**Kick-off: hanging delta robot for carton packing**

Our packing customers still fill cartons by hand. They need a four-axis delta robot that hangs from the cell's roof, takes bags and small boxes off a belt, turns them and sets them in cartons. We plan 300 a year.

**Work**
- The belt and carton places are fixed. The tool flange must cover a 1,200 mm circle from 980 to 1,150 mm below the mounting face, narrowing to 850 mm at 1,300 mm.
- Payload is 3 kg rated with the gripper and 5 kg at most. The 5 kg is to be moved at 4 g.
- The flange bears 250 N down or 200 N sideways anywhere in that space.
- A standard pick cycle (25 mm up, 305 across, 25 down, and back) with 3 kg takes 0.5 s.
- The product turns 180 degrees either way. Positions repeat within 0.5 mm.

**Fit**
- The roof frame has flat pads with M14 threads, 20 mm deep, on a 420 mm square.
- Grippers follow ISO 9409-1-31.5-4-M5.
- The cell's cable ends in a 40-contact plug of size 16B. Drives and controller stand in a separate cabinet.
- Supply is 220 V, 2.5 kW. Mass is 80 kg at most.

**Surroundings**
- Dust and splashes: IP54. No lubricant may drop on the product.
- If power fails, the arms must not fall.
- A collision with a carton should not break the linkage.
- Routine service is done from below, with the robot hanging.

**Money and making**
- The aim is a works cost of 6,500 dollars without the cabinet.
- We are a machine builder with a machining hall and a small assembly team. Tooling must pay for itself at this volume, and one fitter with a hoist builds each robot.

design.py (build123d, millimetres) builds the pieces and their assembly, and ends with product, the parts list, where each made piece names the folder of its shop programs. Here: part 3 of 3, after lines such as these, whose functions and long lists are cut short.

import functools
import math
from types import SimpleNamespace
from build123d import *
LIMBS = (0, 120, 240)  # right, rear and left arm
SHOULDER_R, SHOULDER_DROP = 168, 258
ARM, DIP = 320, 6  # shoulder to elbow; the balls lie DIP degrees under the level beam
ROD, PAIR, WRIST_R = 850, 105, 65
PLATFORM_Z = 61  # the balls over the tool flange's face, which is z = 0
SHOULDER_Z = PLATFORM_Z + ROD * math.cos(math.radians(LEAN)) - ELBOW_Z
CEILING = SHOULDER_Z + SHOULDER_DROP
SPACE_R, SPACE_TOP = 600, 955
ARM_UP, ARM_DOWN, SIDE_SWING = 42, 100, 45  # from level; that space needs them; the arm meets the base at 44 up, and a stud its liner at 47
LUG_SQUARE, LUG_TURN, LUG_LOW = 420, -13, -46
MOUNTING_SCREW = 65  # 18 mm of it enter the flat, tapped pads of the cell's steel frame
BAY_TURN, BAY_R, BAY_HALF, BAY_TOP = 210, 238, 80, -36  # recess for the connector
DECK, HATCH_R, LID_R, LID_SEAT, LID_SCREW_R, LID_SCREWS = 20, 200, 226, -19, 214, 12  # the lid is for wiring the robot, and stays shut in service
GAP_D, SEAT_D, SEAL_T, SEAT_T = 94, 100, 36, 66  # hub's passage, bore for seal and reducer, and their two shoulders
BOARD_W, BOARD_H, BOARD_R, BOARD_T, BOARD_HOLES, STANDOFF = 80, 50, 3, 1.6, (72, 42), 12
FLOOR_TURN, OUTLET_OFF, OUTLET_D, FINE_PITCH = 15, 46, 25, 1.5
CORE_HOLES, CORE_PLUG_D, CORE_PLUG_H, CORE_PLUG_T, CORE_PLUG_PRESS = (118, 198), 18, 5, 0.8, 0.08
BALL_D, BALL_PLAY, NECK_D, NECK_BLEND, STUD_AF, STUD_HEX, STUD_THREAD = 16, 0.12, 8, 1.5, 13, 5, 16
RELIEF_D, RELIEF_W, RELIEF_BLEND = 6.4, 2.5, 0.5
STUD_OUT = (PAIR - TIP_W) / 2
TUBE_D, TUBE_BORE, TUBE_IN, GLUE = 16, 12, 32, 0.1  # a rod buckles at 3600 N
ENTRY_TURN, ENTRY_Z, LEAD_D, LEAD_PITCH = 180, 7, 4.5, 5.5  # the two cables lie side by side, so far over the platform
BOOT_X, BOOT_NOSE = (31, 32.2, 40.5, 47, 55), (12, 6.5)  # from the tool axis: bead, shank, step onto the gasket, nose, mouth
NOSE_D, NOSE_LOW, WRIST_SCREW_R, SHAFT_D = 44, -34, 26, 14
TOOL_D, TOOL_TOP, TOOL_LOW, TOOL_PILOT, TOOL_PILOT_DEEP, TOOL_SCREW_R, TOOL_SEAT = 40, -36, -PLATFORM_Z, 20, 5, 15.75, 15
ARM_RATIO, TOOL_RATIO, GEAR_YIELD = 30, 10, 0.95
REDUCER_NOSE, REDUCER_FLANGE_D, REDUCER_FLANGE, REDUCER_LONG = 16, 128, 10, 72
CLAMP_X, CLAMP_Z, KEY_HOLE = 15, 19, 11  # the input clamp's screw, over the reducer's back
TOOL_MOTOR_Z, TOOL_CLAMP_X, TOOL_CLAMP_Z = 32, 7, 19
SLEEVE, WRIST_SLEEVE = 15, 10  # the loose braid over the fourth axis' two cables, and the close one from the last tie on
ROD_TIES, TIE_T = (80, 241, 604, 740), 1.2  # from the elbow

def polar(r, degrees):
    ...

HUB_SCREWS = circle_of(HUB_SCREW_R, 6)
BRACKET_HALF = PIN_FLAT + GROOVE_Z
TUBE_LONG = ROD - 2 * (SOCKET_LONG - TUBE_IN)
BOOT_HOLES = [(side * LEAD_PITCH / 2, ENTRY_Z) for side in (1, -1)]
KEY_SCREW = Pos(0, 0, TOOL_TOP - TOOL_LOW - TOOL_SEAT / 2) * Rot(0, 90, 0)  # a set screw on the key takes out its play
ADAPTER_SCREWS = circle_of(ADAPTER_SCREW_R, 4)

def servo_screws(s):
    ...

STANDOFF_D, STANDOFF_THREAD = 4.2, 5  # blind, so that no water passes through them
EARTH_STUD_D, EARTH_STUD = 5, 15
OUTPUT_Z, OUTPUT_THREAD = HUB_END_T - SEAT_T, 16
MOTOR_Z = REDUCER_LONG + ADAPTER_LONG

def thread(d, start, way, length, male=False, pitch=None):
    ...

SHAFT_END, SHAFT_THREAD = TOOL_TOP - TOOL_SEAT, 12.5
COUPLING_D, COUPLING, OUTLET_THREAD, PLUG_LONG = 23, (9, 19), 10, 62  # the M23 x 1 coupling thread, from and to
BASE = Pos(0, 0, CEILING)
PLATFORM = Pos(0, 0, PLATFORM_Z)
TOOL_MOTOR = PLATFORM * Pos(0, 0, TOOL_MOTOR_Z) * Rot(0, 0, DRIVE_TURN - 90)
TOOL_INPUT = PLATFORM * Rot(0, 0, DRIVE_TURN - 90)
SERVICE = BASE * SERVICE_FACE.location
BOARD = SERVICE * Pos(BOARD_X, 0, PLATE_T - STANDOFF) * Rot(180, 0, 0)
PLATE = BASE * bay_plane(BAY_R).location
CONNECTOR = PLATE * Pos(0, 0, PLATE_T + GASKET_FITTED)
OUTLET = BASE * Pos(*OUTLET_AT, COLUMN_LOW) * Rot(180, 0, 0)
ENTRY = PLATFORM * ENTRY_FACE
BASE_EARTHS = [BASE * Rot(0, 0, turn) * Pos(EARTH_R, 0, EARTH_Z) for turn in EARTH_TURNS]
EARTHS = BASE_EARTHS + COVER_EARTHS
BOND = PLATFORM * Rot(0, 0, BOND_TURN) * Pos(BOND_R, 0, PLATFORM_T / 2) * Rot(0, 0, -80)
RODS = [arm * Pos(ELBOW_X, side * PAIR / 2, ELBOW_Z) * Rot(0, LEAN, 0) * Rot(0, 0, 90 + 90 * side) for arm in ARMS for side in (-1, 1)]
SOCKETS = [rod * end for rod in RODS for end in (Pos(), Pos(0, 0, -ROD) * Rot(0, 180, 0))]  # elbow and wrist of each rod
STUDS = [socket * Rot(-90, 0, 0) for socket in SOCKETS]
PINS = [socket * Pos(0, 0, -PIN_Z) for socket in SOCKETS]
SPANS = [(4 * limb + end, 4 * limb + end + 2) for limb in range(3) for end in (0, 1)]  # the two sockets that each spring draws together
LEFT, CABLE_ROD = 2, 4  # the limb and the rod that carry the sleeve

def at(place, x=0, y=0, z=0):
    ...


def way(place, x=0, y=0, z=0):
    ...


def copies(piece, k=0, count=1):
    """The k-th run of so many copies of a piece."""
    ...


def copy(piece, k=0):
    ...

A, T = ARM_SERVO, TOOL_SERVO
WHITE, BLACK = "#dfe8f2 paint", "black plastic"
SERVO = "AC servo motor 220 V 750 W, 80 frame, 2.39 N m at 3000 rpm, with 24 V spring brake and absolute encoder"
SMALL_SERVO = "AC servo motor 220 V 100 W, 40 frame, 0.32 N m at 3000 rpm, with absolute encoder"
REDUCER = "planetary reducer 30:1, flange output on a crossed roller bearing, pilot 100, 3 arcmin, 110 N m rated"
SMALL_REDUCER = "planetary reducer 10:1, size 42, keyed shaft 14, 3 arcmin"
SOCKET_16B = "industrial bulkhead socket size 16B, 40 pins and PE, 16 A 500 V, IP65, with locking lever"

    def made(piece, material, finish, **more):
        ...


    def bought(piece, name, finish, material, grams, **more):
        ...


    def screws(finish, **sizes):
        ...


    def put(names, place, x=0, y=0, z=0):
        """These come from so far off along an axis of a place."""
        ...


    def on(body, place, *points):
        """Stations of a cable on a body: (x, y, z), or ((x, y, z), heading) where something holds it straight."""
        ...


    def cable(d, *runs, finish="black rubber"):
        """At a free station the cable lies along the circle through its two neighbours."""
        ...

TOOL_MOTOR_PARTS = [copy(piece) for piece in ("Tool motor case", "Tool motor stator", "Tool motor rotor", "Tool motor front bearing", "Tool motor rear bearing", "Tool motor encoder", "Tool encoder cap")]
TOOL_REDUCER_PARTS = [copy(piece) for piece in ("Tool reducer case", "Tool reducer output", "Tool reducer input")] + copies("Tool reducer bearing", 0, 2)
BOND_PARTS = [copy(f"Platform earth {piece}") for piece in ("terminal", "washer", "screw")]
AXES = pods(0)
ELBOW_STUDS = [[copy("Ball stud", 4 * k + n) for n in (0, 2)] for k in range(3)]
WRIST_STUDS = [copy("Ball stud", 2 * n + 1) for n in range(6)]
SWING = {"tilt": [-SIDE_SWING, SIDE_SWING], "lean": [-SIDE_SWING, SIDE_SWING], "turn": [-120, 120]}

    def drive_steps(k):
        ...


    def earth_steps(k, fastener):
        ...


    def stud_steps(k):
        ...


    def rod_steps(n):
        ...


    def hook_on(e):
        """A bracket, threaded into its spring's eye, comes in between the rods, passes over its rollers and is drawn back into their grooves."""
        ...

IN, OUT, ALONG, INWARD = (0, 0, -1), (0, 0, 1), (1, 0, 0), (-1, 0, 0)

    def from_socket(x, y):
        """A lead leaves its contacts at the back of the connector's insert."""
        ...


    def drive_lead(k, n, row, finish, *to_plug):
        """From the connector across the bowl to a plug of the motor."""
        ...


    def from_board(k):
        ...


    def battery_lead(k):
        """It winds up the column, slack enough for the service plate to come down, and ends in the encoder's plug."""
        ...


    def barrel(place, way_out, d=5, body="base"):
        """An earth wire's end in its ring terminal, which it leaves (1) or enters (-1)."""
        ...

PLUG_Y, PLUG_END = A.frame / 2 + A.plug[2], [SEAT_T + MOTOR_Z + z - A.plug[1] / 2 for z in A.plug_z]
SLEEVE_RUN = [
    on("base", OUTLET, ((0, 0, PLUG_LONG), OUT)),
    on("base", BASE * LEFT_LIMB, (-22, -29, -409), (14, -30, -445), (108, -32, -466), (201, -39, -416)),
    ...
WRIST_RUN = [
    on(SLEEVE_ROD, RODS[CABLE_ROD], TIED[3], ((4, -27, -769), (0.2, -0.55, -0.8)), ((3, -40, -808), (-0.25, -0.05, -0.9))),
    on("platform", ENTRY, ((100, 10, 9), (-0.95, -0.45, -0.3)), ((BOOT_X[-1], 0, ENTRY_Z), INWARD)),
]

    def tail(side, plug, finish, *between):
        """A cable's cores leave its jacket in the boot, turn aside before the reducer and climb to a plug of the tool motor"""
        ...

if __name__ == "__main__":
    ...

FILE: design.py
    # Electrics. The cabinet, which is left out, holds the controller, four servo drives behind their breakers, a 24 V supply and the safety relay.
    #   Motor rails, 3 x 0 to 220 V from one drive each: arm motors 4.5 A rated, 13.5 A peak; tool motor 1 A, 3 A peak. The socket's contacts bear 16 A.
    #   Brake rail, 24 V from the cabinet's supply: 0.4 A to each arm motor's brake, through its drive's brake output.
    #   Encoder rail, 5 V from each drive: 0.15 A, with one RS-485 pair.
    #   Backup rail, 3.6 V from the fused cell on the battery board: 0.05 mA through a red lead to each arm encoder's plug and to the harness socket.
    #     The board comes down with the service plate; its capacitor feeds the encoders for a quarter of an hour, so the cell is changed with the mains off.
    #   Each arm motor: an orange 8 mm cable (4 x 1.5 mm2 for U, V, W and PE, 2 x 0.5 for the brake) and a green 6 mm encoder cable (3 x 2 x 0.2), tied to its adapter.
    #   Tool motor: a 5 mm power cable (4 x 0.5 mm2) and a 4 mm encoder cable to the harness socket, then the moving harness: two 4.5 mm robot cables
    #     (4 x 0.3 mm2 for U, V, W and PE; 3 screened pairs), rated for moving bends of 6 diameters, 27 mm. They lie loose in a braided sleeve, which is all that the ties grip.
    #     The plug's clamp and the saddle on the platform grip their jackets; behind the boot the cores go on in sleeving to the motor's plugs, and PE also to the platform's earth screw.
    #     The harness is changed as one spare with its plugs and boot: the can lifts off with no wire on it, and the base stays shut.
    #   The socket's 40 pins: 12 for the phases, 6 for the brakes, 16 for the encoders, 4 for their screens, 2 spare.
    #   Earth: 2.5 mm2 from the socket's PE contact to the base, and from there to a stud in the lid and one in the service plate, each end on bare metal with a screw or nut of its own;
    #     a core to each motor, and one to the platform. The socket's earthed housing is screwed into bare threads of the connector plate. The can and the motor covers insulate.
    #   Stop buttons and door switches work the safety relay, which takes the drives' torque off and drops the brake rail.
    CABLES = [
        *[drive_lead(k, 0, 8, "orange rubber", ((0, PLUG_Y, PLUG_END[0]), OUT)) for k in range(3)],
        *[drive_lead(k, 1, -8, "green rubber", ((16, PLUG_Y + 4, PLUG_END[0] + 10), OUT), ((-1, PLUG_Y, PLUG_END[1]), OUT)) for k in range(3)],
        *[cable(d, from_socket(-11, row), on("base", BASE * Rot(0, 0, BAY_TURN), (70, -22 + x, -110 + row)), on("base", OUTLET, ((x, 0, -90), OUT), ((x, 0, -OUTLET_THREAD), OUT)), finish=finish) for d, row, x, finish in ((5, 8, 3, "orange rubber"), (4, -8, -3, "green rubber"))],
        cable(SLEEVE, *SLEEVE_RUN),
        cable(WRIST_SLEEVE, *WRIST_RUN),
        *[cable(LEAD_D, on("platform", ENTRY, ((BOOT_X[-1], y, z), INWARD), ((BOOT_X[0], y, z), INWARD))) for y, z in BOOT_HOLES],
        tail(-1, 0, "orange rubber"), tail(1, 1, "green rubber", ((30, 0, 52), (0, -0.7, 0.7))),
        cable(2, on("platform", ENTRY, ((BOOT_X[0] + 3, -3.75, ENTRY_Z), INWARD), ((27.5, -6.5, ENTRY_Z), (-0.7, -0.7, 0)), ((25, -13, ENTRY_Z), (0, -1, 0)), ((24.5, -21, 6), (-0.15, -1, -0.25))), barrel(BOND, -1, 3, "platform"), finish="yellow rubber"),
        *[battery_lead(k) for k in range(3)],
        cable(3, from_board(3), on("base", OUTLET, (-18, 25, -130), ((0, 5, -80), OUT), ((0, 5, -OUTLET_THREAD), OUT)), finish="red rubber"),
        cable(4, on("base", CONNECTOR, ((-37, 10, 1), IN)), on("base", EARTHS[0], ((-40, 0, -23), (-1, 0, 0)), ((-40, 0, 4.6), ALONG)), barrel(EARTHS[0], -1), finish="yellow rubber"),
        cable(4, barrel(EARTHS[1], 1), on("base", BASE, (-125, -34, -34), (-70, -68, -44), (-20, -55, -44), (-45, -25, -34), (-85, -25, -25)), barrel(EARTHS[3], -1), finish="yellow rubber"),
        cable(4, barrel(EARTHS[2], 1), on("base", BASE, (-140, -18, -36), (-70, 0, -100), (10, -10, -140), (50, -20, -200), (40, -20, -255)), on("base", EARTHS[4], ((-30, 0, 20), (0, 0, -1))), barrel(EARTHS[4], -1), finish="yellow rubber"),
    ]

    def reach(x, y, z, seconds, turn=0):
        move = {"tool": turn}
        for k, limb in enumerate(LIMBS):
            r, t, _ = Vector(x, y).rotate(Axis.Z, -limb)
            out, down = r + WRIST_R - SHOULDER_R, SHOULDER_Z - PLATFORM_Z - z
            far = math.hypot(out, down)
            move[f"shoulder {k + 1}"] = round(math.degrees(math.atan2(down, out) - math.acos((ARM**2 + far**2 + t**2 - ROD**2) / (2 * ARM * far))) - DIP, 2)
        return {"move": move, "seconds": seconds}

    PICK, NEXT_PICK, CARTON, CLEAR_Z, PICK_Z, CARTON_Z = (-400, -200), (-300, 350), (430, 60), 30, -60, -150
    RIM = (*polar(SPACE_R, 144), CEILING - SPACE_TOP)  # where a rod comes nearest the can

    product = {
        "name": "Warsonco WSC-1200D four-axis delta robot",
        "yearly": 300,
        "pieces": {
            **made("Base", "aluminium A356", WHITE), **made("Upper arm", "aluminium A356", WHITE),  # both heat treated to T6
            **made("Motor cover", "ABS", "#dfe8f2 plastic"),

            **made("Lid", "aluminium 5052-H32", WHITE), **made("Connector plate", "aluminium 5052-H32", WHITE), **made("Service plate", "aluminium 5052-H32", WHITE),
            **made("Lid gasket", "foam", "black rubber"), **made("Plate gasket", "foam", "black rubber"), **made("Service gasket", "foam", "black rubber"), **made("Cover gasket", "foam", "light grey rubber"), **made("Can gasket", "rubber NBR", "black rubber"),
            **made("Battery board", "FR4", "green plastic"), **made("Motor adapter", "aluminium 6061-T6", "aluminium"), **made("Arm hub", "aluminium 7075-T6", "aluminium"),
            # The studs' bar is bought quenched and tempered (1.4021 QT800, yield 600), so the shank holds its 20 N m; ball and neck get a hard skin
            **made("Ball stud", "stainless steel 420", "stainless steel", threads=[thread(8, (0, 0, STUD_OUT + STUD_THREAD), (0, 0, -1), STUD_THREAD - RELIEF_W, male=True)]),
            **made("Socket", "aluminium 6061-T6", "aluminium"), **made("Liner", "acetal (POM)", "#e6dcbc plastic"), **made("Roller", "acetal (POM)", BLACK),
            **made("Spring bracket", "stainless spring steel 301", "stainless steel"),
            **made("Spring", "stainless steel 304", "stainless steel", flexible=True),  # spring-temper wire; it keeps its length as the robot moves, so it rides with its brackets as one body
            **made("Platform", "aluminium 6061-T6", "black anodised"), **made("Motor can", "PC-ABS V0", BLACK), **made("Tool flange", "aluminium 6061-T6", "black anodised"),
            **made("Cable boot", "rubber NBR", "black rubber"), **made("Cable saddle", "aluminium 5052-H32", "aluminium"),
            **bought("Rod tube", f"roll-wrapped carbon fibre tube {TUBE_D} x {TUBE_BORE}, lengthwise plies under a woven skin, 120 GPa, cut to {TUBE_LONG}", "#1c1c1f plastic", "carbon fibre", 105),
            **bought("Reducer case", REDUCER, "dark grey paint", "steel", 2300, threads=[thread(5, (x, y, REDUCER_LONG), (0, 0, -1), 12) for x, y in ADAPTER_SCREWS]),
            **bought("Reducer output", REDUCER, "steel", "steel", 1900, threads=[thread(8, (x, y, OUTPUT_Z), (0, 0, 1), OUTPUT_THREAD) for x, y in HUB_SCREWS]),
            **bought("Reducer input", REDUCER, "steel", "steel", 330, threads=[thread(5, (CLAMP_X, -0.5, REDUCER_LONG + CLAMP_Z), (0, -1, 0), 14)]),
            **bought("Reducer output bearing", REDUCER, "steel", "steel", 300), **bought("Reducer input bearing", REDUCER, "steel", "steel", 48),
            **bought("Motor case", SERVO, "black paint", "aluminium", 750), **bought("Motor stator", SERVO, "copper", "steel", 1050), **bought("Motor rotor", SERVO, "steel", "steel", 680),
            **bought("Motor front bearing", SERVO, "steel", "steel", 105), **bought("Motor rear bearing", SERVO, "steel", "steel", 37), **bought("Motor brake", SERVO, "blackened steel", "steel", 500),
            **bought("Motor encoder", SERVO, "green plastic", "FR4", 20), **bought("Encoder cap", SERVO, BLACK, "PA6-GF30", 45),
            **bought("Motor plug", "keyed servo plug, angled, with latch, 250 V 15 A", BLACK, "PA6-GF30", 15),
            **bought("Tool reducer case", SMALL_REDUCER, "black paint", "aluminium", 230, threads=[thread(4, (x, y, TOOL_MOTOR_Z), (0, 0, -1), 9) for x, y in servo_screws(T)]),
            **bought("Tool reducer output", SMALL_REDUCER, "steel", "steel", 115, threads=[thread(5, (0, 0, SHAFT_END), (0, 0, 1), SHAFT_THREAD)]),
            **bought("Tool reducer input", SMALL_REDUCER, "steel", "steel", 50, threads=[thread(3, (TOOL_CLAMP_X, -0.5, TOOL_CLAMP_Z), (0, -1, 0), 8)]),
            **bought("Tool reducer bearing", SMALL_REDUCER, "steel", "steel", 39),
            **bought("Tool motor case", SMALL_SERVO, "black paint", "aluminium", 110), **bought("Tool motor stator", SMALL_SERVO, "copper", "steel", 170), **bought("Tool motor rotor", SMALL_SERVO, "steel", "steel", 85),
            **bought("Tool motor front bearing", SMALL_SERVO, "steel", "steel", 8), **bought("Tool motor rear bearing", SMALL_SERVO, "steel", "steel", 6),
            **bought("Tool motor encoder", SMALL_SERVO, "green plastic", "FR4", 6), **bought("Tool encoder cap", SMALL_SERVO, BLACK, "PA6-GF30", 12),
            **bought("Tool motor plug", "keyed servo plug, angled, with latch, 250 V 5 A", BLACK, "PA6-GF30", 4),
            **bought("Lip seal", "rotary shaft seal DIN 3760 A 80 x 100 x 10 NBR", "black rubber", "rubber NBR", 35),
            **bought("Core plug", f"cup plug DIN 443, {CORE_PLUG_D} mm", "stainless steel", "stainless steel 304", 3),
            **bought("Connector housing", SOCKET_16B, "dark grey paint", "aluminium", 120), **bought("Connector insert", SOCKET_16B, "light grey plastic", "PC V0", 110), **bought("Connector lever", SOCKET_16B, BLACK, "PA6-GF30", 15),
            **bought("Connector gasket", "flange gasket for a bulkhead socket size 16B, NBR", "black rubber", "rubber NBR", 3),
            **bought("Harness socket", "M23 hybrid servo socket, keyed, 4 power and 8 signal contacts, 630 V 10 A, IP67, screw-in M25 x 1.5", "nickel", "zinc", 55,
                     threads=[thread(OUTLET_D, (0, 0, 0), IN, OUTLET_THREAD, male=True, pitch=FINE_PITCH), thread(COUPLING_D, (0, 0, COUPLING[1]), IN, COUPLING[1] - COUPLING[0] + 2, male=True, pitch=1)]),
            **bought("Harness plug", "M23 hybrid servo plug, keyed, 630 V 10 A, IP67, with coupling nut and a cable clamp with an insert for 2 x 4.5 mm", "nickel", "zinc", 105, threads=[thread(COUPLING_D, (0, 0, COUPLING[0]), OUT, COUPLING[1] - COUPLING[0], pitch=1)]),
            **bought("Earth terminal", "ring terminal M5 for 2.5 mm2, protective earth", "brass", "copper", 2), **bought("Earth washer", "serrated lock washer DIN 6798 A 5.3", "stainless steel", "stainless steel 304", 0.3),
            **bought("Platform earth terminal", "ring terminal M3 for 0.5 mm2, protective earth", "brass", "copper", 0.5), **bought("Platform earth washer", "serrated lock washer DIN 6798 A 3.2", "stainless steel", "stainless steel 304", 0.06),
            **bought("Standoff", f"blind self-clinching standoff M3 x {STANDOFF}", "stainless steel", "stainless steel 304", 1, threads=[thread(3, (0, 0, STANDOFF), (0, 0, -1), STANDOFF_THREAD)]),
            **bought("Lead tie", "cable tie 4.8 x 430", BLACK, "PA6", 3, flexible=True),
            **bought("Rod tie", "cable tie 4.8 x 150", "white plastic", "PA6", 1, flexible=True), **bought("Root tie", "cable tie 3.6 x 250", "white plastic", "PA6", 1, flexible=True), **bought("Tip tie", "cable tie 3.6 x 250", "white plastic", "PA6", 1, flexible=True),
            "Mounting screw": {"bought": f"ISO4762 M14x{MOUNTING_SCREW}", "finish": "blackened steel", "hosted": True},
            **screws("blackened steel", Arm_screw="M8x70", Reducer_screw="M6x20", Motor_screw="M6x20", Adapter_screw="M5x20", Clamp_screw="M5x16", Roller_screw="ISO7380 M4x14", Tool_reducer_screw="M4x12", Tool_motor_screw="M4x12", Tool_clamp_screw="M3x8", Flange_screw="ISO10642 M5x16", Key_screw="ISO4026 M5x10", Can_screw="M3x12", Can_washer="ISO7089 M3"),
            **screws("stainless steel", Cover_screw="M4x16", Plate_screw="M5x12", Connector_screw="M4x10", Earth_screw="M5x12", Board_screw="M3x5", Lid_screw="ISO7380 M5x10", Seat_dowel="ISO2338 5x16", Hub_dowel="ISO2338 6x40"),
            **screws("stainless steel", Service_screw="M4x12", Platform_earth_screw="M3x6", Saddle_screw="M3x20", Earth_stud=f"STUD M5x{EARTH_STUD}", Earth_nut="ISO4032 M5", Cover_washer="ISO7089 M4"),
            **screws("zinc steel", Mounting_washer="ISO7089 M14", Arm_washer="ISO7089 M8"),
        },
        "bodies": {
            "base": ["Base-1"],
            **{f"arm {k + 1}": [*[copy(piece, k) for piece in ("Upper arm", "Arm hub", "Hub dowel", "Reducer output")], *copies("Arm screw", k, 6), *copies("Arm washer", k, 6), *copies("Core plug", k, 2), *ELBOW_STUDS[k], *["Root tie-1", "Tip tie-1"] * (k == LEFT)] for k in range(3)},
            **{f"rotor {k + 1}": [copy(piece, k) for piece in ("Motor rotor", "Reducer input", "Clamp screw")] for k in range(3)},
            **{f"rod {n + 1}": [copy("Rod tube", n), *copies("Socket", n, 2), *copies("Liner", n, 2), *copies("Roller", n, 4), *copies("Roller screw", n, 4), *copies("Rod tie", 0, len(ROD_TIES) * (n == CABLE_ROD))] for n in range(6)},
            **{f"spring {n + 1}": [copy("Spring bracket", a), copy("Spring", n), copy("Spring bracket", b)] for n, (a, b) in enumerate(SPANS)},
            "platform": ["Platform-1", *WRIST_STUDS, "Tool reducer case-1", *copies("Tool reducer bearing", 0, 2), *copies("Tool reducer screw", 0, 4), *[part for part in TOOL_MOTOR_PARTS if "rotor" not in part], *copies("Tool motor plug", 0, 2), *copies("Tool motor screw", 0, 4), "Can gasket-1", "Motor can-1", "Cable boot-1", "Cable saddle-1", *copies("Saddle screw", 0, 2), *copies("Can washer", 0, 6), *copies("Can screw", 0, 6), *BOND_PARTS],
            "tool": ["Tool flange-1", "Flange screw-1", "Key screw-1", "Tool reducer output-1"],
            "tool rotor": ["Tool motor rotor-1", "Tool reducer input-1", "Tool clamp screw-1"],
        },
        # Ball studs (20 N m) and the screws of the drives, arms, rollers, saddle and flange are set with thread locker; hubs, core plugs and the tool's reducer seat on sealant
        # No locker goes near plastic covers or earth points: the motor covers' screws take 0.4 N m and the can's 0.25, on a dry nylon patch. Their washers are captive
        "joins": [
            # Standoffs and earth studs are clinched: the sheet's metal flows into a groove under a flush head, and neither is drawn
            *[[standoff, "Service plate-1", "press"] for standoff in copies("Standoff", 0, 4)], ["Earth stud-1", "Lid-1", "press"], ["Earth stud-2", "Service plate-1", "press"],
            *[[copy(piece, k), "Base-1", "press"] for k in range(3) for piece in ("Lip seal", "Seat dowel")],
            *[[copy("Hub dowel", k), copy("Arm hub", k), "press"] for k in range(3)], *[[plug, copy("Upper arm", k), "press"] for k in range(3) for plug in copies("Core plug", k, 2)],
            *[[copy("Reducer input", k), copy("Motor rotor", k), "clamp"] for k in range(3)], ["Tool reducer input-1", "Tool motor rotor-1", "clamp"],
            *[[copy("Motor plug", 2 * k + n), copy(piece, k), "press"] for k in range(3) for n, piece in enumerate(("Motor case", "Encoder cap"))],
            ["Tool motor plug-1", "Tool motor case-1", "press"], ["Tool motor plug-2", "Tool encoder cap-1", "press"],
            *[[copy("Socket", e), copy("Rod tube", e // 2), "glue"] for e in range(12)], *[[copy("Liner", e), copy("Socket", e), "press"] for e in range(12)],
            # Both brackets are threaded into a spring's eyes before they go on the rollers
            *[[copy("Spring bracket", e), copy("Spring", n), "linked"] for n, span in enumerate(SPANS) for e in span],
            *[[band, copy("Rod tube", CABLE_ROD), "tie"] for band in copies("Rod tie", 0, len(ROD_TIES))], *[[band, copy("Upper arm", LEFT), "tie"] for band in ("Root tie-1", "Tip tie-1")],
            *[[copy("Lead tie", k), copy("Motor adapter", k), "tie"] for k in range(3)],
        ],
        "joints": [
            *[{"name": f"shoulder {k + 1}", "type": "hinge", "on": "base", "moves": f"arm {k + 1}", "at": at(axis), "axis": way(axis, z=1), "range": [-ARM_UP - DIP, ARM_DOWN - DIP]} for k, axis in enumerate(AXES)],
            *[{"name": f"motor {k + 1}", "type": "hinge", "on": "base", "moves": f"rotor {k + 1}", "at": at(axis, z=SEAT_T + MOTOR_Z), "axis": way(axis, z=1)} for k, axis in enumerate(AXES)],
            *[{"name": f"elbow {n + 1}", "type": "ball", "on": f"arm {n // 2 + 1}", "moves": f"rod {n + 1}", "at": at(rod), "axis": way(AXES[n // 2], z=1), "range": SWING} for n, rod in enumerate(RODS)],
            {"name": "wrist", "type": "ball", "on": "rod 1", "moves": "platform", "at": at(SOCKETS[1]), "axis": way(AXES[0], z=1), "range": SWING},
            *[{"name": f"bracket {n + 1}", "type": "hinge", "on": f"rod {a // 2 + 1}", "moves": f"spring {n + 1}", "at": at(PINS[a]), "axis": way(PINS[a], x=1), "range": [-SIDE_SWING, SIDE_SWING]} for n, (a, _) in enumerate(SPANS)],
            {"name": "tool", "type": "hinge", "on": "platform", "moves": "tool", "at": at(PLATFORM, z=NOSE_LOW), "axis": [0, 0, 1], "range": [-360, 360]},
            {"name": "tool motor", "type": "hinge", "on": "platform", "moves": "tool rotor", "at": at(TOOL_MOTOR), "axis": [0, 0, 1]},
        ],
        "loops": [
            *[{"between": [f"rod {n + 1}", "platform"], "type": "ball", "at": at(SOCKETS[2 * n + 1]), "axis": way(AXES[n // 2], z=1)} for n in range(1, 6)],
            *[{"between": [f"spring {n + 1}", f"rod {b // 2 + 1}"], "at": at(PINS[b], x=side * BRACKET_HALF), "axis": way(PINS[b], x=1)} for n, (_, b) in enumerate(SPANS) for side in (1, -1)],
        ],
        "couples": [
            *[{"follows": f"motor {k + 1}", "drive": f"shoulder {k + 1}", "ratio": ARM_RATIO, "between": [copy("Reducer input", k), copy("Reducer output", k)], "unit": True} for k in range(3)],
            {"follows": "tool motor", "drive": "tool", "ratio": TOOL_RATIO, "between": ["Tool reducer input-1", "Tool reducer output-1"], "unit": True},
        ],
        "drives": [
            *[{"joint": f"shoulder {k + 1}", "by": [copy("Motor stator", k), copy("Motor rotor", k)], "rated": round(A.rated * ARM_RATIO * GEAR_YIELD), "peak": round(A.peak * ARM_RATIO * GEAR_YIELD), "speed": A.rpm * 6 / ARM_RATIO, "brake": True} for k in range(3)],
            {"joint": "tool", "by": ["Tool motor stator-1", "Tool motor rotor-1"], "rated": round(T.rated * TOOL_RATIO * GEAR_YIELD), "peak": round(T.peak * TOOL_RATIO * GEAR_YIELD), "speed": T.rpm * 6 / TOOL_RATIO, "brake": False},
        ],
        "tools": [{"on": "Tool flange-1", "at": at(PLATFORM, z=TOOL_LOW), "payload_kg": 5}],
        "cables": CABLES,
        "order": [
            {"put": ["Base-1"]}, put(copies("Mounting washer", 0, 4), BASE, z=-10), put(copies("Mounting screw", 0, 4), BASE, z=-75),
            *[step for k in range(3) for step in drive_steps(k)],
            put("Harness socket-1", OUTLET, z=15), *[step for k in range(len(BASE_EARTHS)) for step in earth_steps(k, copy("Earth screw", k))],
            {"group": "connector", "steps": [{"put": ["Connector plate-1"]}, put("Connector gasket-1", PLATE, z=20), put(["Connector housing-1", "Connector insert-1", "Connector lever-1"], PLATE, z=20), put(copies("Connector screw", 0, 4), PLATE, z=40)]},
            put("Plate gasket-1", PLATE, z=50), put("@connector", PLATE, z=50), put(copies("Plate screw", 0, 4), PLATE, z=50),
            *[put(copies("Motor plug", k, 2), axis, y=12) for k, axis in enumerate(AXES)], {"put": copies("Lead tie", 0, 3), "in_place": "tied"},
            {"group": "service", "steps": [{"put": ["Service plate-1"]}, put(copies("Standoff", 0, 4), SERVICE, z=15), *stud_steps(1), put("Battery board-1", BOARD, z=20), put(copies("Board screw", 0, 4), BOARD, z=20)]},
            put("Service gasket-1", SERVICE, z=60), put("@service", SERVICE, z=90), put(copies("Service screw", 0, 4), SERVICE, z=30),
            *[step for k, axis in enumerate(AXES) for step in (put(copy("Cover gasket", k), axis, z=190), put(copy("Motor cover", k), axis, z=190), put(copies("Cover washer", k, 6), axis, z=200), put(copies("Cover screw", k, 6), axis, z=200))],
            {"group": "lid", "steps": [{"put": ["Lid-1"]}, *stud_steps(0)]},
            put("Lid gasket-1", BASE, z=30), put("@lid", BASE, z=40), put(copies("Lid screw", 0, LID_SCREWS), BASE, z=30),
            {"group": "platform", "steps": [
                {"put": ["Platform-1"]}, *[put(stud, STUDS[2 * n + 1], z=-20) for n, stud in enumerate(WRIST_STUDS)],
                put(TOOL_REDUCER_PARTS, PLATFORM, z=60), put(copies("Tool reducer screw", 0, 4), PLATFORM, z=40),
                put(TOOL_MOTOR_PARTS, PLATFORM, z=40), put(copies("Tool motor screw", 0, 4), PLATFORM, z=90), put("Tool clamp screw-1", TOOL_INPUT, y=30),
                put("Tool flange-1", PLATFORM, z=-20), put("Flange screw-1", PLATFORM, z=-20), put("Key screw-1", KEY_SCREW, z=20), put("Can gasket-1", PLATFORM, z=115),
                put("Cable boot-1", PLATFORM, z=20), put("Cable saddle-1", PLATFORM, z=20), put(copies("Saddle screw", 0, 2), PLATFORM, z=25),
                *[put(part, PLATFORM, z=20) for part in BOND_PARTS], put(copies("Tool motor plug", 0, 2), TOOL_MOTOR, y=10),
                put("Motor can-1", PLATFORM, z=115), put(copies("Can washer", 0, 6), PLATFORM, z=20), put(copies("Can screw", 0, 6), PLATFORM, z=20)]},
            *[rod_steps(n) for n in range(6)],
            put("@rod 1", RODS[0], y=-15), put("@platform", RODS[0], y=15), *[put(f"@rod {n + 1}", RODS[n], y=-15) for n in range(1, 6)],
            *[step for n, (a, b) in enumerate(SPANS) for step in (hook_on(a), put(copy("Spring", n), RODS[n - n % 2], x=40), hook_on(b))],
            put("Harness plug-1", OUTLET, z=15), {"put": ["Root tie-1", "Tip tie-1", *copies("Rod tie", 0, len(ROD_TIES))], "in_place": "tied"},
        ],
        "show": [reach(*PICK, CLEAR_Z, 0.9), reach(*PICK, PICK_Z, 0.4), reach(*PICK, CLEAR_Z, 0.4), reach(*CARTON, CLEAR_Z, 0.9, 200), reach(*CARTON, CARTON_Z, 0.5, 200), reach(*CARTON, CLEAR_Z, 0.5, 200),
                 reach(*NEXT_PICK, CLEAR_Z, 0.9, -180), reach(*NEXT_PICK, PICK_Z, 0.4, -180), reach(*NEXT_PICK, CLEAR_Z, 0.4, -180), reach(*RIM, 0.5, -180), reach(0, 0, 0, 0.8)],
        "stands": False,
        "mounted": ["Base-1"],
        "part_of": "carton packing cell",
        "carries": [{"on": ["Tool flange-1"], "newtons": 50}],
        # The loads are the 5 kg payload, lifted at 4 g and moved sideways at 4 g.
        "spec": {"grams": 72000, "volts": 220, "watts": 2500, "ip": 54,
                 "loads": [{"on": "Tool flange-1", "newtons": newtons, "way": heading, "at": at(PLATFORM, z=TOOL_LOW)} for newtons, heading in ((250, [0, 0, -1]), (200, [0, 1, 0]))],
                 "mates": [["Tool flange-1", f"PCD {2 * TOOL_SCREW_R}"], ["Base-1", f"holes {LUG_SQUARE}"]]},
    }
